Hand-over note after the visit to a builder of packaging and handling machines.

They need an AC servo motor with a holding brake and built-in position feedback. It drives lifting and traversing axes, directly or through a gearbox. They will take 20,000 a year.

**Fixed by their machine**
- Mounting face with the spigot diameter and hole circle of IEC 60072 FF115: 100 mm square, spigot 95 j6 x 3.5 mm, four 9 mm holes on a 115 mm circle. M8 screws go in from behind.
- Shaft end 19 k6 x 40 mm, smooth, for a clamping hub.
- Drive on 480 V mains. It reads a single-turn sine/cosine encoder with 128 periods, and a winding temperature sensor.
- Two ready-made cables with M17 x 1 plugs: power (three phases, earth, five small contacts) and signal (eight contacts).

**Duty**
- 3 Nm continuous at standstill in air at 40 °C, with short peaks of 8 Nm.
- Speeds up to 5,000 rpm. Winding insulation class F.
- With the power off, the brake must hold 8 Nm. It holds a stopped load only. The machine gives it 24 V ±10% and at most 1 A, and it stays released for whole shifts.
- Radial load at the middle of the shaft end, with inward thrust: 1,050 N and 210 N at 1,000 rpm, 730 N and 150 N at 3,000 rpm. Bearing life 15,000 hours at either.
- Dust and splashing water: IP54.

**Room and mass**
- At most 180 mm behind the mounting face, 115 mm wide and 150 mm high over the sockets, without the cable plugs.
- At most 6 kg, because one fitter holds it up while the screws go in.

**Fitting**
- Each cable must be able to leave to the front, to its own side or to the rear. The fitter chooses on site, without tools and without opening the motor, so each outlet needs at least 180° of adjustment.

The designer's answer:

**Torque within 180 mm**

The spigot and the four screws limit the casing to about 100 mm across, so torque has to come from the length. I start with a rotor of 25.7 mm radius and a 46 mm stack. For 3 Nm the gap must carry 3 / (2π × 0.0257² × 0.046) = 15.7 kPa of shear, which is moderate for a magnet motor without a fan.

I choose eight poles and twelve coils, each wound on its own tooth. Four poles would double the flux per pole. The yoke behind the slots is about 3.5 mm thick and would need 7, taken from slots only 13 mm deep. A distributed winding loses on length: my coil heads stand 8 mm out of the core, and coils that cross would need about twice that at each end. The motor would then use nearly all of the 180 mm.

Each coil has 56 turns of 0.8 mm wire, four coils to a phase, at 3.5 A. I estimate 3.3 Nm when warm and about 300 V at 5,000 rpm. The copper loses about 50 W, and resin round the winding carries that heat to the housing. Four pole pairs at 5,000 rpm mean 333 Hz, so the stator sheets are 0.35 mm M270-35A.

The magnets are NdFeB, 3.7 mm thick at the crown. The stator bore is 53 mm, which leaves a magnetic gap of 0.8 mm. A 0.3 mm wound band over the magnets leaves 0.5 mm to run in. At 5,000 rpm each 9 g magnet pulls outward with about 60 N. Glue carries that, and the band keeps a cracked magnet in place. Twelve slots and eight poles cog every 15°, so I split the magnets into two rows offset by 7.5°, and their main cogging cancels.

**Where the brake and the bearings go**

The brake could sit behind the rear bearing. That shortens the bearing span from 110 mm to about 81 and adds another carrier for the bearing. I put it between the rotor and the rear bearing, where one wall of the rear shield carries both.

With 730 N at the middle of the shaft end, the front bearing takes 730 × 149 / 110 = 990 N. A 6205 then lasts (14,000 / 990)³ million turns, or 15,700 hours at 3,000 rpm. A 6204 would last only about 11,700 hours, and its 20 mm journal leaves the customer's hub a step of only 0.5 mm to stop against. The rear 6203 carries 260 N radially, plus 150 N of thrust and 150 N from the wave washer. That is equivalent to about 640 N, and 18,500 hours.

The rear bearing fixes the shaft, and the front one slides in its seat against the wave washer. Fixed at the front, the shaft would move about 0.10 mm at the encoder for 80 K of heating, since aluminium outgrows steel. The rear outer ring stands 1 mm proud of the shield's wall, and the brake body clamps it against a lip with 0.04 mm of nip. Ring widths scatter more than that, so a shim is chosen for each motor.

**Holding 8 Nm without power**

Six springs of 85 N press an armature against a friction disc, and the disc against a counterplate. Two faces at 32.5 mm radius with a friction of 0.28 hold 510 × 2 × 0.0325 × 0.28 = 9.3 Nm. A single face would need 880 N of spring for 8 Nm. The magnet can't lift that when hot: at 120 °C and 21.6 V the coil gives 480 ampere-turns, or about 640 N across a worn gap of 0.35 mm before losses in the iron. It does lift 510 N.

The new gap is 0.2 mm. Three spacers set it: they are 8 mm long, for 3 mm of disc, 4.8 mm of armature and the gap. The coil has 35 ohms, so it draws 0.69 A and 17 W for as long as the motor runs.

**Casing**

A one-piece cast housing would need draft. One degree over 96 mm is 1.7 mm a side to bore away. I use an extruded 6063 housing between two A380 die castings, held by four M4 tie screws from the rear. Its corners are hollowed so that 13 mm screw heads reach the flange. One chucking bores the stator seat and both registers, which keeps the air gap even. The core is shrunk in with 0.125 to 0.182 mm. Aluminium outgrows the steel core by about 0.00105 mm per kelvin on 91 mm, so the loosest fit grips up to about 140 °C.

**Cables that leave three ways**

Bolted elbows could be set in four positions, but the fitter would need tools and would open a seal. I put each socket on a swivel. A pin in a track retains it and stops it after 210°, before the wires twist too far. A wave spring holds the setting and bonds the elbow to its base, and an O-ring seals it. Both stand on the rear shield, 25 mm apart. Inside, a cast wall separates signal and power leads.

**Making 20,000 a year**

- Flange and rear shield are turned on their seats, with bearing seat and register in one chucking. They need draft, even walls and 0.5 mm of stock. Socket bases and elbows are die-cast zinc.
- Cores, copper links and brake plates are stamped. Brake hub and balance rings are sintered, then ground in the bore. The C45 shaft is turned and ground, with a relief at each ground shoulder.
- Tooth caps and link carrier are moulded in PPS-GF40. The slot mouths and the lane between coils are 2.4 mm wide for the winding needle.
- I buy bearings, encoder, thermistor, receptacles, O-rings, wave springs, hot-surface signs and the standard screws.

**Order of assembly**

The teeth are insulated and wound, the links soldered, the hot housing slipped on and the winding potted. The rotor parts are pressed on the shaft from the rear, and the magnets glued, banded, balanced and magnetised. The brake hub follows, then the finished brake, lifted with 24 V so that its disc finds the spline, then the bearings. The rear shield goes on with its shim and is screwed to the brake. A fixture guides the stator over the rotor against the magnets' pull. Flange, tie screws, sockets, encoder and cover close the motor. The hot-surface signs are stuck on last.

**Check against the brief**

- Flange square, spigot, holes, shaft end and M17 threads: met, with 100 mm, 95 j6 x 3.5, four of 9 mm on 115, 19 k6 x 40 and M17 x 1. The flange's sides are flat at 100 mm, because the housing's bulge would stand 1 mm a side over the square. The contacts match the ready-made cables in number, but that they mate isn't shown: the buyer must name the cables' connector series and pin assignment, and the inserts must follow them.
- 3 Nm continuous: to be tested. My estimate of 3.3 Nm leaves little in hand.
- Encoder with 128 periods: met, as a bought part. Winding sensor: a 140 °C PTC is fitted, and the buyer must confirm that the drive reads this kind.
- 8 Nm peak, 5,000 rpm, insulation for 480 V and class F heating: to be tested. The encoder should reach about 106 °C, against its limit of 120.
- Brake 8 Nm: missed. It holds 9.3 Nm by calculation at a friction of 0.28, but it falls short if friction drops below 0.24, and a lifted load could then drop. Before release the springs must be made to give 8 Nm at the lowest friction that the lining's maker guarantees; the magnet that lifts them must grow too, and may need some of the 18 mm of depth left. That friction, the spring force and the magnet's size are still to be worked out, and the model has the present springs and magnet. The holding torque is then to be tested.
- Brake supply: the present coil draws 0.75 A at 26.4 V, within the 1 A allowed. The current of the larger magnet is still to be checked. Lifting when hot is to be tested.
- Shaft loads and 15,000 hours: met by bearing rating, 15,700 hours at 3,000 rpm and 15,900 at 1,000. The shaft's bending stress is highest at the 18.6 mm relief of its end: 1,050 N × 20 mm gives 33 MPa. Even trebled by the notch, that is well under the 280 MPa or so that C45 endures. Grease life, about 20,000 hours, is to be tested.
- Depth: met, 162 mm of 180 with a socket turned to the rear. Width: met, 102 mm of 115. Height: met, 132 mm of 150.
- Mass: met, about 5.3 kg of 6.
- Outlets: met, 210° each. In the last 15° toward each other the two elbows can collide, and plugs thicker than 25 mm can't point the same way side by side; the diameter of the buyer's plugs is to be asked.
- IP54: to be tested. At the shaft it rests on a 0.45 mm gap and the bearing's own seal.

I accept some weak spots. The shim is matched motor by motor. The brake's spline has 0.4° of play. One hazard I don't accept, and it stays open: the casing may pass 100 °C, and that burns. Each side of the housing carries a hot-surface sign, where no plug can hide it. The instructions must still tell the machine's builder to guard the motor where people can reach it and to let it cool before anyone handles it. I have to ask the buyer whether their machines leave room for such a guard. For service the cover and the encoder come off first, and the encoder must be zeroed again afterwards.

design.py (build123d, millimetres) builds the pieces and their assembly, and ends with product, the parts list, where each made piece names the folder of its shop programs. Its other words: bodies: what moves as one, the first standing still; joins: how the copies of a body hold; joints: a tree, each at 0 in the pose drawn; after: joints that move first; holds_by: the pair that keeps a setting, or hand, or load; flexible: thin and springy; stops: copies that meet at the end of a range; springs: their two ends; cables: drawn only; order: each copy with the way it comes from, and how far; show: about six seconds of the product at work; stands: false if it is held, hung or bolted down; mounted: what a wall, door or bench holds; along: threaded on before the wire is fixed; in_place: wound, tied or threaded where it sits; yearly: how many are made in a year; spec: the ratings, loads, sizes and flows of such a product; harnesses: wires and cables with their ends, holds and runs, cut to length; fills: oil, gas, sand, potting or vacuum in a vessel, not drawn; tolerances: datums, sizes and fits that matter, by piece. Part 1 of 2:

FILE: design.py
"""Eight-pole AC servo motor, 100 mm flange, with holding brake, encoder and two swivel sockets."""
from math import cos, radians, sin, sqrt, tan

from build123d import *


# Motor frame: Z runs back along the shaft from the flange's seat, Y is up.
# Sections are (diameter, z), outlines (x, y); a third number rounds that corner.

# Mounting face: spigot and hole circle of IEC 60072 FF115, holes for M8, IEC 60072 shaft end
FRAME, CORNER_R, PLATE_T = 100, 8, 8.5
SPIGOT_D, SPIGOT_H, MOUNT_CIRCLE, MOUNT_HOLE = 95, 3.5, 115, 9
END_D, END_L = 19, 40
SPOT_D, SPOT_Z = 16.5, 7.5  # spot faces for M8 washers
HALF = FRAME / 2
MOUNT_XY = MOUNT_CIRCLE / 2 * cos(radians(45))

# Casing
HOUSING_Z, SHIELD_Z, COVER_Z = 21, 117, 149
HOUSING_L, SHIELD_L = SHIELD_Z - HOUSING_Z, COVER_Z - SHIELD_Z
BULGE_R, SIDE_LEAN, LOBE, HOLLOW_R, TOP_FLAT = 51, 11.5, 31.5, 7, 27
LABEL_X, RAMP_L, PAD_Y = 49.4, 17, 49.5
SIGN_H, SIGN_W, SIGN_R, SIGN_T, SIGN_UP = 18, 20.8, 1.5, 0.2, 11  # hot-surface signs, on the flats above the housing's bulge
COVER_T, HOOD_H, COVER_WALL = 6, 5, 2.5  # the hood over the encoder
DRAFT, CORE_DRAFT, STOCK = 1, 2, 0.5  # on the die castings
BORE, REGISTER_L, REGISTER_PLAY = 91, 6, 0.04
SHIELD_WALL, PAD_WALL = 4.2, 7.5
GASKET_W, GASKET_T, GROOVE_W, GROOVE_DEPTH, GROOVE_LAND = 1.2, 1.9, 2, 1.5, 1.1
NIBS, NIB_D = 14, 2.2  # they keep the gasket in its groove
CORD, SEAL_DEPTH, SEAL_W, SEAL_AT = 1.5, 1.2, 2, 3  # O-rings in the registers
TIE_X, TIE_Y, TIE_SEAT, TIE_L, TIE_THREAD, TIE_SHANK, COVER_SEAT = 28, 41, 26, 130, 14, 3.55, 3
TIE_HEAD, TIE_KEY, TIE_SOCKET = [(TIE_SHANK, -0.2), (4, 0), (7, 0), (7, 3.6), (6.2, 4), (0, 4)], 3, 2.2
TIES = [(i * TIE_X, j * TIE_Y) for i, j in ((1, 1), (-1, 1), (-1, -1), (1, -1))]
COVER_SCREWS = [(way * x, y) for x, y in ((TIE_Y, TIE_X), (42, -27)) for way in (1, -1)]  # the cover fits one way only
TIE_TAP, COVER_TAP, POST_TAP, BASE_TAP, BRAKE_TAP, SHAFT_TAP, CLIP_TAP = 10, 7, 7, 4.5, 7, 9, 6  # depths of thread
PITCH = {2: 0.4, 3: 0.5, 4: 0.7}

# Dust cap
CAP_D, CAP_Z, CAP_T, CAP_PLAY, CAP_GAP = 61, 5, 2.2, 0.3, 0.45
CAP_SLOTS, CAP_SLOT_R, CAP_SLOT_L, CAP_SLOT_W, CAP_SLOT_DEPTH = 18, 21.7, 9.6, 2.2, 1

# Bearings: bore, outside, width, and the diameters at the gap between the rings
FRONT_BEARING, REAR_BEARING = (25, 52, 15, 33.6, 34.2), (17, 40, 12, 24.4, 24.9)  # 6205 and 6203, with seals and greased for life
K5, G6, H6 = 0.006, 0.02, 0.008  # middles of the fits: shaft end and journals, the floating seat, the fixed seat
FRONT_SEAT, REAR_SEAT = FRONT_BEARING[1] + G6, REAR_BEARING[1] + H6
WAVE_Z, WAVE_T, WAVE_BORE, WAVE_D, WAVE_LIP = 9.5, 2, 43, 51.5, 42  # the wave washer lies on a lip of the flange
FRONT_Z, HUB_END = WAVE_Z + WAVE_T, HOUSING_Z + REGISTER_L
SHOULDER_Z = FRONT_Z + FRONT_BEARING[2]
WALL_AT, WALL_T, BOSS_D, LIP_D, LIP_END = 7, 3.8, 49, 35, 20  # the rear shield's wall
RING_PROUD, RING_NIP = 1, 0.04  # the rear outer ring centres the brake body, which clamps it
WALL_Z = SHIELD_Z + WALL_AT
REAR_Z = WALL_Z - RING_PROUD
RING_Z, RING_D, RING_GROOVE = REAR_Z + REAR_BEARING[2], 16.2, 1.1  # DIN 471
SHIM_D, SHIM_T = 39.5, 0.2  # between the rear outer ring and the lip; it is chosen to give the nip
LIP_AT = RING_Z + SHIM_T - SHIELD_Z

# Stator
CORE_Z, CORE_L, STATOR_BORE, LAND_D, SHRINK = 36.5, 46, 53, 89, 0.16  # shrunk in against a land; the loosest fit grips up to 140 C
TEETH, FIRST_TOOTH, TOOTH_W, SHOE_R, SLOT_R, SLOT_MOUTH = 12, 32, 7, 28.2, 41.5, 2.4
LINER_T, LINER_R, LINER_PROUD = 0.25, 0.3, 2  # the liners stand out of the core and overlap the tooth caps
SADDLE_R, CHEEK_H, CHEEK_T, CHEEK_IN, CHEEK_OUT = 1, 8.2, 1.3, 12, 17
# A coil's build along its tooth; the lane for the winding needle is as wide as the slot's mouth
COIL_BUILD = [(28.6, 1.8), (30, 3), (37.4, 5), (40.3, 5), (41.4, 0.9)]
TAIL_OUT, TAIL_IN, TAIL_HOLE = (38, -5), (29.5, 5), 1  # a coil's two ends
CARRIER_T, CARRIER_FLOOR, LINK_T, LINK_W, LINK_EYE = 2, 1, 0.8, 1.4, 2.6
LEAD_AT = (41, -5)
TURNS, WIRE, PHASE_AMPS = 56, 0.8, 3.5  # copper fills 38% of a slot; 3.3 Nm at stall when warm, 360 V at 6000 rpm
PTC_R, PTC_W, PTC_L, PTC_NOTCH = 36.5, 3, 10, 39  # the thermistor lies between coils of two phases
RESIN_LITRES = 0.092  # from the front of the land to 1.5 above the carrier: it buries the coils and links
TOOTH_STEP = 360 / TEETH
LINER_L, SADDLE_H = CORE_L + 2 * LINER_PROUD, LINER_PROUD + SADDLE_R
CARRIER_Z = CORE_Z + CORE_L + CHEEK_H

# Rotor
POLES, ROWS, ROW_OFFSET, ROTOR_R, ROTOR_BORE, PRESS = 8, 2, 7.5, 22, 24, 0.04
MAGNET_W, MAGNET_T, CROWN_R, BAND_T = 15.5, 3.7, 16, 0.3  # grade 42SH, 1.3 T
INDEX_R, INDEX_D, BALANCE_D, BALANCE_T = 16.5, 3, 43, 5
ROW_L, ROTOR_Z = CORE_L / ROWS, CORE_Z - BALANCE_T
MAGNET_L, CROWN_X = ROW_L - 0.4, ROTOR_R + MAGNET_T - CROWN_R

# Brake: 510 N on two faces at radius 32.5 hold 9 Nm with a friction of 0.28; at 120 C and 21.6 V it lifts across 0.35
BRAKE_D, BRAKE_BORE, BRAKE_L, BRAKE_PCD, BRAKE_AMPS = 83, 23, 18, 77, 0.69
POT_IN, POT_OUT, POT_DEPTH, LEAD_HOLE, LEAD_HOLE_R = 45, 71, 13.5, 5, 32  # the coil's groove
CHANNEL_ANGLE, CHANNEL_FLOOR, CHANNEL_R = 55, 37.5, 12  # the stator's leads pass the brake here
SPRINGS, SPRING_R, SPRING_D, SPRING_WIRE, POCKET_D, POCKET_DEPTH = 6, 17, 6.5, 1.2, 7, 12
BRAKE_GAP, ARMATURE_T, COUNTER_T, COUNTER_D, EAR_W = 0.2, 4.8, 2.8, 78, 11
DISC_T, DISC_D, DISC_FACE, DISC_BOSS, DISC_BOSS_H, DISC_LEAD = 3, 70, 60, 42, 3.5, 1.5
ARMATURE_BORE, COUNTER_BORE, SPACER_D, SPACER_BORE, NOTCH_W = 24, 44, 5.5, 3.2, 5.8
HUB_BORE, HUB_L, SPLINES, SPLINE_ROOT, SPLINE_TIP, SPLINE_W, SPLINE_PLAY = 22, 10, 8, 30, 35, 5, 0.12
BRAKE_Z = WALL_Z - BRAKE_L
ARMATURE_Z = BRAKE_Z - BRAKE_GAP - ARMATURE_T
DISC_Z = ARMATURE_Z - DISC_T
SPACER_L = BRAKE_Z - DISC_Z
SPLINE_Z = ARMATURE_Z - 0.5 - HUB_L
POT_R = (POT_IN + POT_OUT) / 4

# Encoder
SHAFT_END, TAPER_D, TAPER_L = 137.5, 8, 6  # taper 1:3
POST_X, POST_TOP, ARM_T, ARM_BORE, ENCODER_D, ENCODER_L, ENCODER_PCD = 25, 22, 0.3, 14, 36, 17, 26
ARM_PLATE_R, ARM_RING_R, ARM_RING_W, ARM_SLOT = 16.5, 19, 1.5, 156
EARTH_AT, EARTH_TOP, EARTH_TAP, LUG_T, WASHER_T = (27, -27), 18.5, 8, 0.8, 0.5
CLIP_X, CLIP_Y, CLIP_TOP, CLIP_REACH, CLIP_BORE, CLIP_W, CLIP_T = 40, 4, 16, 6, 4, 6, 0.6  # a P-clip for each harness
CLIPS = [(CLIP_X, CLIP_Y), (-CLIP_X, CLIP_Y)]
PLUG_ANGLE, SCREEN_T, SCREEN_Y, SCREEN_TOP = 225, 3.4, 22.5, 30  # a cast wall screens the signal leads from the power leads
ENCODER_Z = SHIELD_Z + POST_TOP + ARM_T

SOCKET_X, SOCKET_AT, SWIVEL_SET, SWIVEL = 12.5, 10.5, 15, 210  # both stand wholly on the rear shield
BASE_W, BASE_T, BASE_PITCH, COLLAR_D, COLLAR_TOP = 20, 4.5, 15.5, 17.8, 7.5
ELBOW_R, ELBOW_W, ELBOW_L, ELBOW_AXIS, ELBOW_HEEL, ELBOW_BLEND = 10.5, 19.4, 20, 14.5, 3, 0.6
MOUTH_D, MOUTH_THREAD, MOUTH_L, NOSE_D = 17, 9.5, 14, 15.7
NECK_D, NECK_L, NECK_PLAY, PASSAGE, NECK_SEAL, NECK_ROOT, NECK_GROOVE = 14, 9, 0.06, 7, 6.7, 11.7, 2
STOP_D, STOP_L, STOP_AT, STOP_TIP, TRACK_D = 3, 14, 2.9, 4.9, 9.5
DRAG_BORE, DRAG_D, DRAG_T = 14.3, 17.5, 1  # a wave spring brakes each elbow with 0.6 Nm and bonds it to its base
BUSH_D, BUSH_L, BUSH_HEAD, BUSH_HEAD_T, PASSAGE_L, FLARE = 9.5, 9, 11.5, 1.2, 18, 1.5
SEAT_D, SEAT_L, SEAT_TAP, SEAT_RELIEF, SEAT_BORE, FINE = 15, 8, 9.5, 1.6, 12, 1  # the mouth screws in with M15 x 1
INSERT_D, INSERT_AT, INSERT_T, INSERT_PLAY, INSERT_TAIL, KEY_W, KEY_H = 14, 1, 3, 0.15, 4, 1.4, 0.8
LATCH_W, LATCH_T, LATCH_BARB = 3, 0.8, 0.35
SHROUD_D, SHROUD_TOP, WELL_D, PIN_R, PIN_TOP, EARTH_LEAD = 11.8, 11.5, 3, 3.8, 9, 1.5

# Machined sections
FLANGE_FACE = [(SPIGOT_D - 1, -SPIGOT_H), (SPIGOT_D, 0.5 - SPIGOT_H), (SPIGOT_D, 0)]
FLANGE_BORE = [(CAP_D + 0.6, 0.5), (CAP_D, 0.8), (CAP_D, CAP_Z + CAP_T), (WAVE_LIP, CAP_Z + CAP_T), (WAVE_LIP, WAVE_Z + 1)]
FLANGE_SEAT = [(FRONT_SEAT + 1.4, HUB_END), (FRONT_SEAT, HUB_END - 1.5), (FRONT_SEAT, WAVE_Z), (WAVE_LIP - 2, WAVE_Z)]
SHIELD_BORE = [(REAR_SEAT + 1, WALL_AT), (REAR_SEAT, WALL_AT + 0.5), (REAR_SEAT, LIP_AT),
               (LIP_D, LIP_AT), (LIP_D, LIP_END + 1)]
BRAKE_FACE = [(BRAKE_D + 1.4, WALL_AT - 1), (BRAKE_D + 0.6, WALL_AT)]
LAND = (REGISTER_L + 0.5, CORE_Z - HOUSING_Z)
HOUSING_BORE = [(BORE + 1, 0), (BORE, 1.2), (BORE, LAND[0]), (LAND_D, LAND[0]), (LAND_D, LAND[1]), (BORE, LAND[1]),
                (BORE, HOUSING_L - 1.2), (BORE + 1, HOUSING_L)]
BRAKE_OUTSIDE = [(BRAKE_D - 0.6, 0), (BRAKE_D, 0.3), (BRAKE_D, BRAKE_L - 0.3), (BRAKE_D - 0.6, BRAKE_L)]
RING_SEAT = BRAKE_L - RING_PROUD + RING_NIP
BRAKE_INSIDE = [(REAR_BEARING[1] + 0.1, BRAKE_L), (REAR_BEARING[1] + 0.1, RING_SEAT), (LIP_D, RING_SEAT), (LIP_D - 1, RING_SEAT - 0.5),
                (BRAKE_BORE, RING_SEAT - 0.5), (BRAKE_BORE, 0)]
MOUTH_OUTSIDE = [(NOSE_D - 0.6, MOUTH_L), (NOSE_D, MOUTH_L - 0.3), (NOSE_D, MOUTH_THREAD + 0.6), (MOUTH_D, MOUTH_THREAD), (MOUTH_D, 0),
                 (SEAT_D, 0), (SEAT_D, 0.6 - SEAT_L), (SEAT_D - 1.2, -SEAT_L)]
MOUTH_INSIDE = [(INSERT_D + 0.4, MOUTH_L), (INSERT_D, MOUTH_L - 0.4), (INSERT_D, INSERT_AT), (SEAT_BORE, INSERT_AT), (SEAT_BORE, -SEAT_L)]
# The shaft's steps as (diameter, from, to, ground); a ground step has a relief at its shoulder
SHAFT_STEPS = [(END_D + K5, -END_L, 0, True), (FRONT_BEARING[0] + K5, 0, SHOULDER_Z, True),
               (31, SHOULDER_Z, ROTOR_Z, False), (ROTOR_BORE + PRESS, ROTOR_Z, SPLINE_Z, True),
               (HUB_BORE + PRESS, SPLINE_Z, ARMATURE_Z, True),
               (21.2, ARMATURE_Z, REAR_Z, False), (REAR_BEARING[0] + K5, REAR_Z, SHAFT_END, True)]
RELIEF_W, RELIEF_DEPTH, END_CHAMFER, STEP_CHAMFER = 1.1, 0.2, 0.7, 0.2
RELIEFS = [(d, z1 - RELIEF_W if z1 <= SHOULDER_Z else z0) for d, z0, z1, ground in SHAFT_STEPS if ground]

UP = (Align.CENTER, Align.CENTER, Align.MIN)
CUT = Mode.SUBTRACT


def turn(point, angle):
    a = radians(angle)
    return point[0] * cos(a) - point[1] * sin(a), point[0] * sin(a) + point[1] * cos(a)


def circle_of(radius, count, start=0):
    return [turn((radius, 0), start + k * 360 / count) for k in range(count)]


def square_of(pitch, x=0, y=0):
    return [(x + u, y + v) for u, v in circle_of(pitch / sqrt(2), 4, 45)]


SPACER_ANGLE, BRAKE_LEAD = CHANNEL_ANGLE + 60, turn((LEAD_HOLE_R, 0), CHANNEL_ANGLE)
SPACERS, BRAKE_SCREWS = circle_of(BRAKE_PCD / 2, 3, SPACER_ANGLE), circle_of(BRAKE_PCD / 2, 3, SPACER_ANGLE + 30)
CHANNEL = turn((CHANNEL_FLOOR + CHANNEL_R, 0), CHANNEL_ANGLE)


def shape(points):
    """A face through the points, with the corners that have a radius rounded."""
    with BuildSketch() as face:
        Polygon(*[p[:2] for p in points], align=None)
        for p in points:
            if len(p) > 2:
                fillet(face.vertices().sort_by_distance((*p[:2], 0))[0], p[2])
    return face.sketch


def turned(section, mode=Mode.ADD):
    revolve(Plane.XZ * shape([(d / 2, *rest) for d, *rest in section]), Axis.Z, mode=mode)


def tube(bore, outside, z0, z1, mode=Mode.ADD):
    turned([(bore, z0), (outside, z0), (outside, z1), (bore, z1)], mode)


def holes(plane, places, d, depth, taper=0):
    """Holes into the face whose outward normal the plane has."""
    with BuildSketch(plane) as circles:
        with Locations(*places):
            Circle(d / 2)
    extrude(circles.sketch, -depth, taper=taper, mode=CUT)


def tapped(plane, places, d, depth):
    holes(plane, places, d, depth)
    holes(plane, places, d - PITCH[d], depth + 3 * PITCH[d])


def front(z):
    """The plane of a face that looks toward the shaft end; its x runs the other way."""
    return Plane((0, 0, z), (-1, 0, 0), (0, 0, -1))


def back(z):
    return Plane.XY.offset(z)


def bosses(z, places, d, top, taper=CORE_DRAFT):
    with BuildSketch(back(z)) as circles:
        with Locations(*places):
            Circle(d / 2)
    extrude(circles.sketch, top - z, taper=taper)


def register(d, face, way):
    """A centring step from its tip to the joint face."""
    d, tip = d - REGISTER_PLAY, face + way * REGISTER_L
    return [(d - 1, tip), (d, tip - way), (d, face)]


def seal_groove(d, z):
    tube(d - 2 * SEAL_DEPTH, d + 1, z - SEAL_W / 2, z + SEAL_W / 2, CUT)


def outline(pad=None, square=False):
    """The casing: flat top, bulged sides, corners hollowed for the mounting screws. pad, 0 to 1, raises the label flats.
    square flattens the sides to the flange's square."""
    apex, lean, wall = BULGE_R / cos(radians(SIDE_LEAN)), tan(radians(SIDE_LEAN)), MOUNT_XY - HOLLOW_R
    side = apex - LOBE * lean
    low = side + (pad or 0) * (LABEL_X - side)
    right = [((apex - HALF) / lean, -HALF), (LOBE, -side), (wall, 2 - side), (wall, -wall, HOLLOW_R), (low - 2, -wall), (low, -LOBE),
             *([] if pad is None else [(LABEL_X, -12.5)]),
             *([(HALF, -(apex - HALF) / lean), (HALF, (apex - HALF) / lean)] if square else [(apex, 0, BULGE_R)]),
             (side, LOBE), (side - 2, wall), (wall, wall, HOLLOW_R), (wall, side - 0.5), (TOP_FLAT, HALF)]
    return right + [(-x, *rest) for x, *rest in reversed(right)]


def inset(face, amount):
    return offset(face, -amount, kind=Kind.INTERSECTION, mode=Mode.PRIVATE)


def rim_pockets(z, depth, sides):
    """Cores out the rim beside the lobes, on the sides that lie at these angles."""
    with BuildSketch(back(z)) as pockets:
        with Locations(*[turn((43.7, way * 21), side) for side in sides for way in (1, -1)]):
            Circle(2.2)
    extrude(pockets.sketch, depth, taper=CORE_DRAFT, mode=CUT)


def chamber():
    """The mouth of the encoder chamber: an even wall, with a boss at each screw."""
    with BuildSketch() as mouth:
        add(inset(shape(outline(1)), SHIELD_WALL))
        split(bisect_by=Plane.XZ.offset(PAD_WALL - PAD_Y))
        for places, d in ((TIES, 11.5), (COVER_SCREWS, 10)):
            with Locations(*places):
                Circle(d / 2, mode=CUT)
        fillet([v for v in mouth.vertices() if min(abs(v.X), abs(v.Y)) > 20], 1.5)
    return mouth.sketch


def seal_path(width):
    """A band round the chamber that passes inside all the screws."""
    with BuildSketch() as band:
        add(inset(chamber(), -(GROOVE_W + width) / 2))
        add(inset(chamber(), -(GROOVE_W - width) / 2), mode=CUT)
    return band.sketch


def cover_rim():
    return inset(shape(outline(1)), (SHIELD_L - RAMP_L) * tan(radians(DRAFT)))


def flange_casting():
    with BuildPart() as flange:
        with BuildSketch(back(-STOCK)):
            RectangleRounded(FRAME, FRAME, CORNER_R)
        extrude(amount=PLATE_T + STOCK, taper=DRAFT)
        extrude(back(-STOCK) * shape(outline(square=True)), HOUSING_Z + 2 * STOCK, taper=DRAFT)
        nose, tail = -SPIGOT_H - STOCK, HUB_END + STOCK
        turned([(0, nose), (SPIGOT_D + 0.8, nose), (SPIGOT_D + 1.1, 0), (BORE + 1.2, HOUSING_Z), (BORE + 0.8, tail), (0, tail)])
        turned([(60, tail), (61.2, 11.5, 1), (68, 11.5), (75, 7), (BORE - 5.6, 7, 1), (BORE - 4.8, tail)], CUT)  # cored back
        with BuildSketch(back(6)):
            with PolarLocations(36.2, 6, 30):
                Rectangle(15, 3.6)
        extrude(amount=HOUSING_Z - 6, taper=CORE_DRAFT)  # ribs
        # face groove and recess, then the bearing's seat, which opens to the inside
        turned([(0, nose), (89, nose), (86.8, -2.5), (86.2, 4, 1.2), (71, 4, 1.2), (70.6, 1.6), (67.4, 0), (CAP_D - 0.7, 0),
                (CAP_D - 1.4, CAP_Z + CAP_T - STOCK, 0.8), (WAVE_LIP - 0.8, CAP_Z + CAP_T - STOCK), (WAVE_LIP - 1.2, WAVE_Z + STOCK),
                (FRONT_BEARING[1] - 1.6, WAVE_Z + STOCK, 0.8), (FRONT_BEARING[1] - 0.6, tail), (0, tail)], CUT)
        holes(back(PLATE_T), square_of(2 * MOUNT_XY), MOUNT_HOLE - 0.3, PLATE_T + STOCK, 1.5)  # cored leads for the drills
        holes(back(HOUSING_Z + STOCK), TIES, 3.2, 15, DRAFT)
        holes(back(HOUSING_Z + STOCK), square_of(2 * MOUNT_XY), SPOT_D - 0.5, HOUSING_Z - SPOT_Z, DRAFT)
        holes(back(HOUSING_Z + STOCK), [(y, x) for x, y in TIES], 6.5, 18, CORE_DRAFT)  # the free lobes are cored out
        rim_pockets(HOUSING_Z + STOCK, -15.5, (0, 90, 180, 270))
    return flange.part


def make_front_flange():
    with BuildPart() as flange:
        add(flange_casting())
        turned([(0, -9), (0, 0.5), (74, 0.5), (74, -SPIGOT_H), *FLANGE_FACE, (150, 0), (150, -9)], CUT)
        turned([(0, 0.5), *FLANGE_BORE, (0, WAVE_Z + 1)], CUT)
        turned([(0, 40), (0, WAVE_Z), *FLANGE_SEAT[::-1], *register(BORE, HOUSING_Z, 1), (150, HOUSING_Z), (150, 40)], CUT)
        seal_groove(BORE, HOUSING_Z + SEAL_AT)
        holes(back(PLATE_T), square_of(2 * MOUNT_XY), MOUNT_HOLE, PLATE_T)
        holes(back(HOUSING_Z), square_of(2 * MOUNT_XY), SPOT_D, HOUSING_Z - SPOT_Z)
        tapped(back(HOUSING_Z), TIES, 4, TIE_TAP)
    return flange.part


def make_dust_cap():
    gap = FRONT_BEARING[0] + 2 * CAP_GAP
    with BuildPart() as cap:
        turned([(gap + 0.2, CAP_T), (CAP_D - 1.4, CAP_T), (CAP_D - CAP_PLAY, CAP_T - 0.6), (CAP_D - CAP_PLAY, 0), (29.6, 0, 0.5), (29, -2, 1), (gap, -2)])
        with BuildSketch():
            with PolarLocations(CAP_SLOT_R, CAP_SLOTS, 90):
                Rectangle(CAP_SLOT_L, CAP_SLOT_W)
        extrude(amount=CAP_SLOT_DEPTH, taper=3, mode=CUT)
    return cap.part


def make_housing():
    with BuildPart() as housing:
        extrude(shape(outline()), HOUSING_L)
        turned([(0, 0), *HOUSING_BORE, (0, HOUSING_L)], CUT)
        holes(back(HOUSING_L), TIES, 4.5, HOUSING_L)
        tube(0, BORE + 2 * RELIEF_DEPTH, LAND[1], LAND[1] + RELIEF_W, CUT)
    return housing.part


def make_warning_sign():
    """It lies on a flat that looks along X, and its point stands toward Y."""
    with BuildPart() as sign:
        face = shape([(-SIGN_H / 2, -SIGN_W / 2, SIGN_R), (SIGN_H / 2, 0, SIGN_R), (-SIGN_H / 2, SIGN_W / 2, SIGN_R)])
        extrude(Plane.YZ * face, SIGN_T, dir=(1, 0, 0))
    return sign.part


def brake_room():
    nose = -REGISTER_L - STOCK
    with BuildPart() as room:
        turned([(0, nose), (BORE - 5.2, nose), (BORE - 6.4, WALL_AT - STOCK, 1), (0, WALL_AT - STOCK)])
    return room.part


def lead_slots():
    """Through the wall under each socket, and in line with the brake's channel."""
    with BuildPart() as slots:
        with BuildSketch(back(WALL_AT + WALL_T + 1)):
            with Locations((SOCKET_X, 34), (-SOCKET_X, 34)):
                RectangleRounded(16, 14.4, 2)
        extrude(amount=-WALL_T - 5, taper=3)
        with BuildSketch(back(WALL_AT + WALL_T + 1)):
            with PolarLocations(LEAD_HOLE_R + 2.5, 1, CHANNEL_ANGLE):
                RectangleRounded(15, 10, 3)
        extrude(amount=-WALL_T - 4, taper=3)
    return slots.part


def shield_casting():
    lean, floor, nose, tail = tan(radians(DRAFT)), WALL_AT + WALL_T, -REGISTER_L - STOCK, SHIELD_L + STOCK
    with BuildPart() as shield:
        widest = back(RAMP_L) * shape(outline(1))
        loft([back(-STOCK) * inset(shape(outline(0)), RAMP_L * lean), widest], ruled=True)
        extrude(widest, tail - RAMP_L, taper=DRAFT)
        turned([(0, nose), (BORE + 0.8, nose), (BORE + 1.2, 0), (0, 0)])
        add(brake_room(), mode=CUT)
        extrude(back(tail) * chamber(), floor - tail, taper=1.5, mode=CUT)
        fillet(shield.edges().filter_by_position(Axis.Z, floor - 0.1, floor + 0.1), 0.8)
        turned([(0, floor), (BOSS_D + 2, floor), (BOSS_D, floor + 1), (BOSS_D - 0.6, LIP_END), (0, LIP_END)])  # bearing hub
        bosses(floor, circle_of(POST_X, 2), 8, POST_TOP + STOCK)  # for the torque arm
        bosses(floor, [EARTH_AT], 10, EARTH_TOP + STOCK)
        bosses(floor, CLIPS, 7.5, CLIP_TOP)
        with BuildSketch(back(floor)):
            with Locations((0, SCREEN_Y)):
                Rectangle(SCREEN_T, PAD_Y - PAD_WALL / 2 - SCREEN_Y, align=(Align.CENTER, Align.MIN))
        extrude(amount=SCREEN_TOP - floor, taper=CORE_DRAFT)
        seat = LIP_AT - STOCK
        turned([(0, 0), (REAR_BEARING[1] - 0.3, 0), (REAR_BEARING[1] - 1.4, seat, 0.8), (LIP_D - 0.8, seat), (LIP_D - 1.2, LIP_END), (0, LIP_END)], CUT)
        add(lead_slots(), mode=CUT)
        holes(back(tail), TIES, 4.2, tail - RAMP_L - 1, CORE_DRAFT)  # cored leads for the drills
        holes(back(EARTH_TOP + STOCK), [EARTH_AT], 3.1, EARTH_TAP + 2, CORE_DRAFT)
        holes(back(POST_TOP + STOCK), circle_of(POST_X, 2), 2.4, POST_TAP + 1.5, CORE_DRAFT)
        holes(front(-STOCK), TIES, 4.2, RAMP_L - 2, CORE_DRAFT)
        holes(front(-STOCK), COVER_SCREWS, 6, tail - COVER_TAP, CORE_DRAFT)
        holes(front(-STOCK), [(24.2, 45.5), (-24.2, 45.5)], 3.2, floor, CORE_DRAFT)
        rim_pockets(-STOCK, WALL_AT + 1, (0, 180, 270))
    return shield.part


def make_rear_shield():
    pad = Plane((0, PAD_Y, SOCKET_AT), (1, 0, 0), (0, 1, 0))
    with BuildPart() as shield:
        add(shield_casting())
        turned([(0, -9), (0, WALL_AT), *BRAKE_FACE[::-1], (BRAKE_FACE[0][0], -REGISTER_L), *register(BORE, 0, -1), (150, 0), (150, -9)], CUT)
        seal_groove(BORE, -SEAL_AT)
        turned([(0, WALL_AT), *SHIELD_BORE, (0, LIP_END + 1)], CUT)
        split(bisect_by=back(SHIELD_L), keep=Keep.BOTTOM)
        holes(back(POST_TOP + STOCK), circle_of(POST_X, 2), 10, STOCK)
        holes(back(EARTH_TOP + STOCK), [EARTH_AT], 10, STOCK)  # faced bare for the earth lug
        split(bisect_by=pad, keep=Keep.BOTTOM)
        holes(back(SHIELD_L), TIES, 4.5, SHIELD_L)
        holes(back(SHIELD_L), TIES, 7.5, SHIELD_L - TIE_SEAT)
        holes(back(WALL_AT + WALL_T), BRAKE_SCREWS, 3.4, WALL_T)
        holes(back(SHIELD_L), COVER_SCREWS, 3, COVER_TAP)
        tapped(back(POST_TOP), circle_of(POST_X, 2), 3, POST_TAP)
        tapped(back(EARTH_TOP), [EARTH_AT], 4, EARTH_TAP)
        tapped(back(CLIP_TOP), CLIPS, 3, CLIP_TAP)
        holes(pad, circle_of(SOCKET_X, 2), BUSH_D, PASSAGE_L)
        holes(pad, circle_of(SOCKET_X, 2), BUSH_HEAD, BUSH_HEAD_T)
        for x in (SOCKET_X, -SOCKET_X):
            tapped(pad, square_of(BASE_PITCH, x), 2, BASE_TAP)
    return shield.part


def cover_hood(z):
    with BuildPart() as hood:
        with BuildSketch(back(z)):
            with Locations((0, 15)):
                RectangleRounded(75, 96, 10)
        extrude(amount=HOOD_H, taper=35)
        tube(0, 2 * FRAME, -STOCK, z)
        fillet(hood.edges().filter_by(Plane.XY).filter_by_position(Axis.Z, z - 0.1, FRAME), 1.2)
    return hood.part


def cover_room():
    with BuildPart() as room:
        add(cover_hood(COVER_T - COVER_WALL))
        extrude(back(-STOCK) * inset(chamber(), GROOVE_LAND), COVER_T + HOOD_H, taper=1.5, mode=Mode.INTERSECT)
        with BuildSketch(back(-STOCK)):
            with Locations(*TIES[:2]):
                Circle(2.4)
        extrude(amount=COVER_T + 1, taper=4)
        extrude(back(-STOCK) * seal_path(GROOVE_W), GROOVE_DEPTH + STOCK)
    return room.part


def cover_casting():
    with BuildPart() as cover:
        add(cover_hood(COVER_T))
        extrude(back(-STOCK) * cover_rim(), COVER_T + HOOD_H + 1, taper=1.5, mode=Mode.INTERSECT)
        add(cover_room(), mode=CUT)
    return cover.part


def make_rear_cover():
    with BuildPart() as cover:
        add(cover_casting())
        split(bisect_by=Plane.XY)
        holes(back(COVER_T), COVER_SCREWS, 3.4, COVER_T)
        holes(back(COVER_T), COVER_SCREWS, 6, COVER_T - COVER_SEAT)
    return cover.part


def make_cover_gasket():
    line = inset(chamber(), -GROOVE_W / 2).wire()
    with BuildPart() as gasket:
        extrude(seal_path(GASKET_W), GASKET_T)
        bosses(0, [line @ ((k + 0.5) / NIBS) for k in range(NIBS)], NIB_D, GROOVE_DEPTH - 0.3, 0)
    return gasket.part


def make_tie_screw():
    runout = TIE_THREAD - TIE_L
    with BuildPart() as screw:
        turned([(0, -TIE_L), (4, -TIE_L), (4, runout), (TIE_SHANK, runout), *TIE_HEAD])
        with BuildSketch(back(TIE_HEAD[-1][1])):
            RegularPolygon(TIE_KEY / 2, 6, major_radius=False)
        extrude(amount=-TIE_SOCKET, mode=CUT)
    return screw.part


def shaft_section(stock=0):
    """The outside from the front end to the rear, each step chamfered; stock is left on the ground ones."""
    section = []
    for d, z0, z1, ground in SHAFT_STEPS:
        c = END_CHAMFER if z0 == -END_L or z1 == SHAFT_END else STEP_CHAMFER
        d, c = d + stock * ground, c + stock * ground / 2
        section += [(d - 2 * c, z0), (d, z0 + c)] if z0 <= SHOULDER_Z else [(d, z0)]
        section += [(d, z1 - c), (d - 2 * c, z1)] if z1 >= ROTOR_Z else [(d, z1)]
    return section


def make_shaft():
    with BuildPart() as shaft:
        turned([(0, -END_L), *shaft_section(), (TAPER_D, SHAFT_END), (TAPER_D - TAPER_L / 3, SHAFT_END - TAPER_L), (0, SHAFT_END - TAPER_L)])
        for d, z in RELIEFS:
            tube(d - 2 * RELIEF_DEPTH, d + 1, z, z + RELIEF_W, CUT)
        tube(RING_D, RING_D + 2, RING_Z, RING_Z + RING_GROOVE, CUT)
        holes(back(SHAFT_END), [(0, 0)], TAPER_D - TAPER_L / 3, TAPER_L + 1)
        tapped(back(SHAFT_END - TAPER_L - 1), [(0, 0)], 3, SHAFT_TAP)
    return shaft.part


def slot_side(inset=0):
    """One side of a slot that lies along X: the liner's lip, the corner behind the shoe, the corner at the yoke."""
    half, flank = radians(TOOTH_STEP / 2), TOOTH_W / 2 + inset
    lip, root = SHOE_R * tan(half) - SLOT_MOUTH / 2 / cos(half), (SLOT_R - inset - flank * sin(half)) / cos(half)
    return [turn(p, -TOOTH_STEP / 2) for p in ((SHOE_R + inset, lip), (SHOE_R + inset, flank), (root, flank))]


def slot_line(inset=0):
    lip, shoe, root = slot_side(inset)
    side = [lip, (*shoe, LINER_R + LINER_T - inset), (*root, LINER_R + LINER_T - inset)]
    return side + [(x, -y, *r) for x, y, *r in reversed(side)]


def make_stator_core():
    with BuildPart() as core:
        with BuildSketch():
            Circle((BORE + SHRINK) / 2)
            Circle(STATOR_BORE / 2, mode=CUT)
            with PolarLocations(0, TEETH, TOOTH_STEP / 2):
                add(shape(slot_line()), mode=CUT)
            with PolarLocations(SHOE_R, TEETH, TOOTH_STEP / 2):
                Rectangle(6, SLOT_MOUTH, mode=CUT)
        extrude(amount=CORE_L)
    return core.part


def make_slot_liner():
    with BuildPart() as liner:
        extrude(shape(slot_line() + slot_line(LINER_T)[::-1]), LINER_L, dir=(0, 0, 1))
    return liner.part


def make_tooth_cap():
    """It follows the tooth's outline, and sits between the ends of two liners."""
    half, flank = radians(TOOTH_STEP / 2), TOOTH_W / 2
    yoke = [((SLOT_R - abs(y) * sin(half)) / cos(half), y) for y in (-CHEEK_OUT / 2, -flank, flank, CHEEK_OUT / 2)]
    with BuildPart() as cap:
        saddle = shape([(-flank, 0), (flank, 0), (flank, SADDLE_H, SADDLE_R), (-flank, SADDLE_H, SADDLE_R)])
        extrude(Plane.YZ.offset(SHOE_R - 0.5) * saddle, yoke[1][0] - SHOE_R + 1)
        with BuildSketch():
            Polygon(*[(x + CHEEK_T, y) for x, y in yoke], *yoke[::-1], align=None)
            with Locations((SHOE_R - CHEEK_T / 2, 0)):
                Rectangle(CHEEK_T, CHEEK_IN)
        extrude(amount=CHEEK_H, taper=DRAFT)
    return cap.part


def make_coil():
    """Wound round the tooth along X; its two ends stand back through the carrier."""
    eye, span = TOOTH_W + 2 * LINER_T, CORE_L + 2 * SADDLE_H
    with BuildPart() as coil:
        for r, build in COIL_BUILD:
            with BuildSketch(Plane.YZ.offset(r)):
                RectangleRounded(eye + 2 * build, span + 2 * build, SADDLE_R + build)
        loft(ruled=True)
        with BuildSketch(Plane.YZ):
            RectangleRounded(eye, span, SADDLE_R)
        extrude(amount=SLOT_R, mode=CUT)
        with BuildSketch(back(CORE_L / 2)):
            with Locations(TAIL_OUT, TAIL_IN):
                Circle(WIRE / 2)
        extrude(amount=CHEEK_H + CARRIER_T)
    return coil.part


def make_thermistor():
    with BuildPart() as bead:
        with BuildSketch():
            RectangleRounded(PTC_W, SLOT_MOUTH, 0.6)
        extrude(amount=-PTC_L)
    return bead.part


def series_link(grow=0):
    """From a coil's inner end to the outer end of the next coil of its phase."""
    eyes = [TAIL_IN, turn(TAIL_OUT, 3 * TOOTH_STEP)]
    return link(eyes, turn(((TAIL_IN[0] + TAIL_OUT[0]) / 2 + 0.3, 0), 1.5 * TOOTH_STEP), grow), eyes


def star_link(grow=0):
    eyes = [turn(TAIL_IN, k * TOOTH_STEP) for k in range(3)]
    return link(eyes, eyes[1], grow), eyes


def phase_tab(grow=0):
    with BuildSketch() as tab:
        SlotCenterPoint((Vector(TAIL_OUT) + Vector(LEAD_AT)) / 2, LEAD_AT, LINK_EYE + grow)
    return tab.sketch, [TAIL_OUT, LEAD_AT]


def link(eyes, middle, grow):
    with BuildSketch() as strip:
        SlotArc(Edge.make_three_point_arc(eyes[0], middle, eyes[-1]), LINK_W + grow)
        with Locations(*eyes):
            Circle((LINK_EYE + grow) / 2)
    return strip.sketch


def copper(kind):
    face, eyes = kind()
    with BuildPart() as strip:
        extrude(face, LINK_T, dir=(0, 0, 1))
        holes(back(LINK_T), eyes, TAIL_HOLE, LINK_T)
    return strip.part


def make_series_link():
    return copper(series_link)


def make_star_link():
    return copper(star_link)


def make_phase_tab():
    return copper(phase_tab)


def make_link_carrier():
    with BuildPart() as carrier:
        tube(STATOR_BORE + 1.5, BORE - 2, 0, CARRIER_T)
        with BuildSketch(back(CARRIER_FLOOR)):
            for kind, teeth in ((phase_tab, range(3)), (series_link, range(TEETH - 3)), (star_link, [TEETH - 3])):
                bed = kind(0.4)[0]
                for k in teeth:
                    add(bed, rotation=k * TOOTH_STEP)
        extrude(amount=CARRIER_T, dir=(0, 0, 1), mode=CUT)
        holes(back(CARRIER_T), [turn(p, k * TOOTH_STEP) for p in (TAIL_IN, TAIL_OUT) for k in range(TEETH)], 1.2, CARRIER_T)
        with BuildSketch():
            with PolarLocations(BORE / 2, 1, TOOTH_STEP / 2):
                SlotOverall(BORE - 2 * PTC_NOTCH, PTC_W)
        extrude(amount=CARRIER_T, mode=CUT)
    return carrier.part


def make_rotor_core():
    """The second core is turned over; pins through the index holes of both then give the rows their offset."""
    with BuildPart() as core:
        with BuildSketch():
            Circle(ROTOR_R)
            with PolarLocations(ROTOR_R, POLES, 180 / POLES):
                Rectangle(1.2, 1.2)  # ribs that place the magnets
            Circle(ROTOR_BORE / 2, mode=CUT)
            with PolarLocations(INDEX_R, 2, ROW_OFFSET / 2):
                Circle(INDEX_D / 2, mode=CUT)
        extrude(amount=ROW_L)
    return core.part


def make_magnet(stock=0):
    with BuildPart() as magnet:
        with BuildSketch():
            with Locations((CROWN_X, 0)):
                Circle(CROWN_R + stock)
                Rectangle(2 * CROWN_R + 1, MAGNET_W, mode=Mode.INTERSECT)
            Circle(ROTOR_R - stock, mode=CUT)
        extrude(amount=MAGNET_L)
    return magnet.part


def make_rotor_band():
    """Wound taut from crown to crown."""
    with BuildPart() as band:
        for r, mode in ((CROWN_R + BAND_T, Mode.ADD), (CROWN_R, CUT)):
            with BuildSketch():
                RegularPolygon(CROWN_X, POLES)
                offset(amount=r)
            extrude(amount=MAGNET_L, mode=mode)
    return band.part


def make_brake_body():
    with BuildPart() as body:
        turned(BRAKE_OUTSIDE + BRAKE_INSIDE)
        tube(POT_IN, POT_OUT, 0, POT_DEPTH, CUT)
        holes(front(0), circle_of(SPRING_R, SPRINGS), POCKET_D, POCKET_DEPTH)
        holes(back(BRAKE_L), [BRAKE_LEAD], LEAD_HOLE, BRAKE_L - POT_DEPTH)
        holes(back(BRAKE_L), [CHANNEL], 2 * CHANNEL_R, BRAKE_L)
        tapped(front(0), [(-x, y) for x, y in SPACERS], 3, BRAKE_TAP)
        tapped(back(BRAKE_L), BRAKE_SCREWS, 3, BRAKE_TAP)
    return body.part


def make_brake_coil():
    with BuildPart() as coil:
        tube(POT_IN + 0.6, POT_OUT - 0.6, 0.5, POT_DEPTH)
    return coil.part


def make_armature():
    with BuildPart() as armature:
        tube(ARMATURE_BORE, BRAKE_D, 0, ARMATURE_T)
        with BuildSketch():
            with PolarLocations(BRAKE_PCD / 2 + 3, len(SPACERS), SPACER_ANGLE):
                SlotCenterToCenter(6, NOTCH_W)
            with Locations(CHANNEL):
                Circle(CHANNEL_R)
        extrude(amount=ARMATURE_T, mode=CUT)
    return armature.part


def make_counterplate():
    with BuildPart() as plate:
        with BuildSketch() as blank:
            with Locations(*SPACERS):
                Circle(EAR_W / 2)
            Circle(COUNTER_D / 2)
            fillet([v for v in blank.vertices() if abs(Vector(v).length - COUNTER_D / 2) < 0.01], 6)
            Circle(COUNTER_BORE / 2, mode=CUT)
        extrude(amount=COUNTER_T)
        with Locations(*[Location((x, y, 0), (180, 0, 0)) for x, y in SPACERS]):
            CounterSinkHole(1.7, 3.4, counter_sink_angle=90)
    return plate.part


def spline(play=0):
    with BuildSketch() as teeth:
        with PolarLocations(SPLINE_TIP / 2 - 2, SPLINES):
            RectangleRounded(4 + play, SPLINE_W + play, 0.8)
        Circle((SPLINE_ROOT + play) / 2)
    return teeth.sketch


def make_brake_hub(bore=HUB_BORE):
    with BuildPart() as hub:
        extrude(spline(-SPLINE_PLAY), HUB_L)
        Hole(bore / 2)
    return hub.part


def make_friction_disc(stock=0):
    top, web = DISC_T + stock, DISC_T - 0.4
    with BuildPart() as disc:
        turned([(0, -DISC_BOSS_H), (DISC_BOSS - 0.4, -DISC_BOSS_H), (DISC_BOSS, 0.4, 0.8), (DISC_FACE - 1, 0.4), (DISC_FACE, -stock), (DISC_D - 0.2, -stock),
                (DISC_D, DISC_T / 2), (DISC_D - 0.2, top), (DISC_FACE, top), (DISC_FACE - 1, web), (0, web)])
        extrude(back(web) * spline(-2 * stock), -web - DISC_BOSS_H, taper=DRAFT * bool(stock), mode=CUT)
        turned([(0, -DISC_BOSS_H), (SPLINE_TIP + 2, -DISC_BOSS_H), (SPLINE_ROOT - 2, DISC_LEAD - DISC_BOSS_H), (0, DISC_LEAD - DISC_BOSS_H)], CUT)  # lead-in for the hub
    return disc.part


def sleeve(bore, outside, length):
    with BuildPart() as ring:
        tube(bore, outside, 0, length)
    return ring.part


def make_balance_ring(bore=ROTOR_BORE):
    return sleeve(bore, BALANCE_D, BALANCE_T)  # without the holes that each rotor gets on the balancer


def make_spacer():
    return sleeve(SPACER_BORE, SPACER_D, SPACER_L)


def make_brake_spring():
    return sleeve(SPRING_D - 2 * SPRING_WIRE, SPRING_D, POCKET_DEPTH + BRAKE_GAP)  # the room that the coiled wire takes


def make_torque_arm():
    """A gimbal: its thin ring bends with the run-out, and is stiff against turning."""
    with BuildPart() as arm:
        with BuildSketch() as blank:
            Circle(ARM_RING_R + ARM_RING_W)
            SlotCenterToCenter(2 * POST_X, 8)
            fillet(blank.vertices().sort_by_distance((0, 0, 0))[:4], 2)
            Circle(ARM_BORE / 2, mode=CUT)
            for side in (0, 180):
                SlotArc(Edge.make_three_point_arc(*[turn(((ARM_PLATE_R + ARM_RING_R) / 2, 0), side + k * ARM_SLOT / 2) for k in (-1, 0, 1)]),
                        ARM_RING_R - ARM_PLATE_R, mode=CUT)
        extrude(amount=ARM_T)
        holes(back(ARM_T), circle_of(POST_X, 2), 3.4, ARM_T)
        holes(back(ARM_T), circle_of(ENCODER_PCD / 2, 2, 90), 2.2, ARM_T)
    return arm.part


def make_encoder():
    with BuildPart() as encoder:
        tube(10.2, ENCODER_D, 0, ENCODER_L)
        chamfer(encoder.edges().filter_by(GeomType.CIRCLE).group_by(Axis.Z)[-1].sort_by(SortBy.RADIUS)[-1], 1)
        with Locations(Rot(0, 0, PLUG_ANGLE) * Pos(ENCODER_D / 2 - 1, 0, ENCODER_L / 2)):
            Box(4, 14, 6)  # socket
        tapped(front(0), circle_of(ENCODER_PCD / 2, 2, 90), 2, 5)
    return encoder.part


def make_encoder_shaft():
    mouth = SHAFT_END - ENCODER_Z
    with BuildPart() as shaft:
        turned([(3.2, mouth - TAPER_L), (TAPER_D - TAPER_L / 3, mouth - TAPER_L), (TAPER_D, mouth), (TAPER_D, 0), (10.1, 0), (10.1, ENCODER_L - 3), (3.2, ENCODER_L - 3)])
    return shaft.part


def make_cable_clip():
    """Its screw stands on the origin, and its loop lies along Y."""
    loop = CLIP_BORE / 2 + CLIP_T
    with BuildPart() as clip:
        with BuildSketch(Plane.XZ):
            with Locations((-CLIP_REACH, 0)):
                Rectangle(CLIP_REACH + CLIP_W / 2, 2 * CLIP_T, align=Align.MIN)
            with Locations((-CLIP_REACH, loop)):
                Circle(loop)
                Circle(CLIP_BORE / 2, mode=CUT)
        extrude(amount=CLIP_W / 2, both=True)
        Hole(1.6)
    return clip.part


def make_lead_bush():
    with BuildPart() as bush:
        turned([(PASSAGE, 0), (BUSH_HEAD - 0.1, 0), (BUSH_HEAD - 0.1, -BUSH_HEAD_T), (BUSH_D, -BUSH_HEAD_T), (BUSH_D - 0.2, -BUSH_L), (PASSAGE - 0.2, -BUSH_L)])
    return bush.part


def base_casting():
    seat, track, top = COLLAR_TOP - DRAG_T + 0.3, COLLAR_TOP + STOP_AT - 0.1, COLLAR_TOP + NECK_L
    with BuildPart() as base:
        with BuildSketch():
            RectangleRounded(BASE_W, BASE_W, 2)
        extrude(amount=BASE_T, taper=DRAFT)
        fillet(base.edges().group_by(Axis.Z)[-1], 0.3)
        turned([(0, BASE_T), (COLLAR_D, BASE_T), (COLLAR_D - 0.2, seat), (NECK_D + 0.6, seat), (NECK_D + 0.4, top), (0, top)])
        turned([(0, 0), (PASSAGE + 0.3, 0), (PASSAGE - 0.3, top - FLARE), (PASSAGE + FLARE, top), (0, top)], CUT)  # flared for the leads
        tube(12.6, 16.6, 0, 1.15, CUT)  # O-ring groove
        holes(back(BASE_T), square_of(BASE_PITCH), 2.45, BASE_T, 1.5)
        with BuildSketch(back(track)):  # the stop pin's track
            Polygon((0, 0), *[turn((NECK_D, 0), SWIVEL * k / 4) for k in range(-2, 3)], align=None)
            for way in (1, -1):
                Rectangle(NECK_D, STOP_D, rotation=way * SWIVEL / 2, align=(Align.MIN, Align.CENTER))
            Circle(TRACK_D / 2, mode=CUT)
        extrude(amount=STOP_D / 2 + 0.1, both=True, mode=CUT)
    return base.part


BASE_NECK = [(NECK_D - 1, COLLAR_TOP + NECK_L), (NECK_D - NECK_PLAY, COLLAR_TOP + NECK_L - 0.7),
             (NECK_D - NECK_PLAY, COLLAR_TOP - DRAG_T), (BASE_W, COLLAR_TOP - DRAG_T)]


def make_socket_base():
    with BuildPart() as base:
        add(base_casting())
        turned([*BASE_NECK, (BASE_W, COLLAR_TOP + NECK_L)], CUT)
        tube(NECK_ROOT, BASE_W, COLLAR_TOP + NECK_SEAL - NECK_GROOVE / 2, COLLAR_TOP + NECK_SEAL + NECK_GROOVE / 2, CUT)
    return base.part


ELBOW_MOUTH = Plane((0, ELBOW_L, ELBOW_AXIS), (-1, 0, 0), (0, 1, 0))

def elbow_well():
    with BuildPart() as well:
        turned([(0, 0), (NECK_D - 0.4, 0), (NECK_D - 0.8, NECK_L + 0.3), (12, NECK_L + 0.3), (11.4, ELBOW_AXIS + 7, 1.5), (0, ELBOW_AXIS + 7)])
        with BuildSketch():
            with Locations((5.1, 12.3), (-5.1, 12.3)):
                RectangleRounded(4.8, 9, 1.5)
        extrude(amount=6, taper=CORE_DRAFT)
    return well.part


def elbow_casting():
    """Two mitred barrels with flat cheeks: it swivels about Z and opens toward Y."""
    with BuildPart() as elbow:
        with BuildSketch():
            Circle(ELBOW_R)
            Rectangle(2 * ELBOW_R, ELBOW_L, align=(Align.CENTER, Align.MIN))
            Rectangle(ELBOW_W, 3 * ELBOW_L, mode=Mode.INTERSECT)
        extrude(amount=ELBOW_AXIS + ELBOW_R + 1)
        with BuildSketch(ELBOW_MOUTH):
            Circle(ELBOW_R)
            Rectangle(2 * ELBOW_R, ELBOW_AXIS, align=(Align.CENTER, Align.MAX))
        extrude(amount=-2 * ELBOW_L, mode=Mode.INTERSECT)
        fillet(elbow.edges().filter_by(Axis.X).sort_by(Axis.Z)[0], ELBOW_HEEL)
        fillet([e for e in elbow.edges() if e.center().Y < 0 and e.center().Z > ELBOW_AXIS + ELBOW_R / 2], ELBOW_BLEND)
        add(elbow_well(), mode=CUT)
        with Locations(ELBOW_MOUTH.location * Rot(180, 0, 0)):
            Cone((SEAT_D - FINE) / 2 - 0.15, (SEAT_D - FINE) / 2 - 0.4, SEAT_TAP + 1.5 * FINE, align=UP, mode=CUT)
            Cone(6.5, 5.4, ELBOW_L, align=UP, mode=CUT)
    return elbow.part


def make_elbow():
    with BuildPart() as elbow:
        add(elbow_casting())
        turned([(0, 0), (NECK_D + 1, 0), (NECK_D, 0.5), (NECK_D, NECK_L + 0.3), (0, NECK_L + 0.3)], CUT)
        holes(ELBOW_MOUTH, [(0, 0)], SEAT_D - FINE, SEAT_TAP + 1.5 * FINE)
        holes(ELBOW_MOUTH, [(0, 0)], SEAT_D, SEAT_TAP)
        holes(ELBOW_MOUTH, [(0, STOP_AT - ELBOW_AXIS)], STOP_D - 0.02, STOP_L)
    return elbow.part


def make_socket_mouth():
    with BuildPart() as mouth:
        turned(MOUTH_OUTSIDE + MOUTH_INSIDE[::-1])
        tube(SEAT_D - 1.4 * FINE, MOUTH_D, -SEAT_RELIEF, 0, CUT)
        with Locations((0, INSERT_D / 2 - KEY_H, INSERT_AT)):  # the key holds the insert, and meets the plug before the pins do
            Box(KEY_W, KEY_H + 0.2, MOUTH_L - INSERT_AT - 0.5, align=(Align.CENTER, Align.MIN, Align.MIN))
    return mouth.part


def insert_body():
    """Its collar bears on the mouth's shoulder, and two latches hook behind the mouth's end."""
    d, tail, hook = INSERT_D - INSERT_PLAY, SEAT_BORE - INSERT_PLAY, -INSERT_AT - SEAT_L
    with BuildPart() as body:
        turned([(tail, 0), (tail, hook), (SEAT_BORE + 2 * LATCH_BARB, hook), (tail - 0.4, hook - 1.5), (tail - 2 * LATCH_T, hook - 1.5), (tail - 2 * LATCH_T, 0)])
        Box(MOUTH_D, LATCH_W, 3 * SEAT_L, mode=Mode.INTERSECT)
        turned([(0, -INSERT_TAIL), (tail, -INSERT_TAIL), (tail, 0), (d, 0), (d, INSERT_T), (0, INSERT_T)])
        with Locations((0, INSERT_D / 2)):
            Box(KEY_W + INSERT_PLAY, 2 * KEY_H + INSERT_PLAY, INSERT_T, align=UP, mode=CUT)
    return body.part


def make_power_insert():
    """Three phases and the leading earth pin in wells of their own, five small pins apart; the pattern is its maker's"""
    power, small = circle_of(PIN_R, 6)[:4], circle_of(PIN_R, 20, 234)[:5]
    with BuildPart() as insert:
        add(insert_body())
        tube(0, SHROUD_D, INSERT_T, SHROUD_TOP)
        holes(back(SHROUD_TOP), power, WELL_D, SHROUD_TOP - INSERT_T)
        holes(back(SHROUD_TOP), small, WELL_D - 1, SHROUD_TOP - INSERT_T)
        for places, d, top in ((power[:3], 1, PIN_TOP), (power[3:], 1, PIN_TOP + EARTH_LEAD), (small, 0.6, PIN_TOP)):
            bosses(INSERT_T, places, d, top, 0)
    return insert.part


def make_signal_insert():
    with BuildPart() as insert:
        add(insert_body())
        bosses(INSERT_T, [*circle_of(PIN_R, 7, 270), (0, 0)], 1, PIN_TOP, 0)  # the pattern is its maker's
    return insert.part


def make_bearing(bore, outside, width, inner, outer):
    """The row of balls is drawn as a bead on the outer ring, which runs in the inner ring's raceway"""
    with BuildPart() as inner_ring:
        turned([(bore, 0), (inner, 0), (inner, width / 3), (inner - 2, width / 2), (inner, 2 * width / 3), (inner, width), (bore, width)])
    with BuildPart() as outer_ring:
        turned([(outside, 0), (outer, 0), (outer, width / 3), (outer - 2, width / 2), (outer, 2 * width / 3), (outer, width), (outside, width)])
    return inner_ring.part, outer_ring.part


def make_circlip(bore, outside, thickness):
    with BuildPart() as clip:
        tube(bore, outside, 0, thickness)
        Box(bore / 6, outside, 3 * thickness, align=(Align.CENTER, Align.MIN, Align.CENTER), mode=CUT)
    return clip.part


def make_o_ring(bore, cord):
    with BuildPart() as ring:
        Torus((bore + cord) / 2, cord / 2)
    return ring.part


def make_screw(d, length, countersunk=False):
    head, key = {2: (3.8, 1.5), 3: (5.5, 2.5), 4: (7, 3)}[d]
    top = [(d, -1.86), (6.72, 0), (0, 0)] if countersunk else [(d, 0), (head, 0), (head, 0.9 * d), (head - 0.2 * d, d), (0, d)]
    with BuildPart() as screw:
        turned([(0, -length), (0.76 * d, -length), (d, 0.12 * d - length), *top])
        with BuildSketch(back(top[-1][1])):
            RegularPolygon((key - 0.5 * countersunk) / 2, 6, major_radius=False)
        extrude(amount=-0.55 * d, mode=CUT)
    return screw.part


def make_dowel(d, length):
    with BuildPart() as pin:
        Cylinder(d / 2, length, align=UP)
        chamfer(pin.edges().filter_by(GeomType.CIRCLE), d / 10)
    return pin.part


MOTOR = Plane((0, 0, HALF), (-1, 0, 0), (0, 1, 0)).location
FLIP = Rot(180, 0, 0)


def at(z, xy=(0, 0), angle=0):
    return MOTOR * Pos(*xy, z) * Rot(0, 0, angle)


def spot(place, *xyz):
    return list((place * Pos(*xyz)).position)


TOOTH_ANGLES = [FIRST_TOOTH + k * TOOTH_STEP for k in range(TEETH)]
ROW_PLACES = [at(CORE_Z + k * ROW_L, angle=k * ROW_OFFSET) for k in range(ROWS)]
LINK_Z = CARRIER_Z + CARRIER_FLOOR
PADS = [Pos(x, SHIELD_Z + SOCKET_AT, HALF + PAD_Y) for x in (-SOCKET_X, SOCKET_X)]  # power, signal
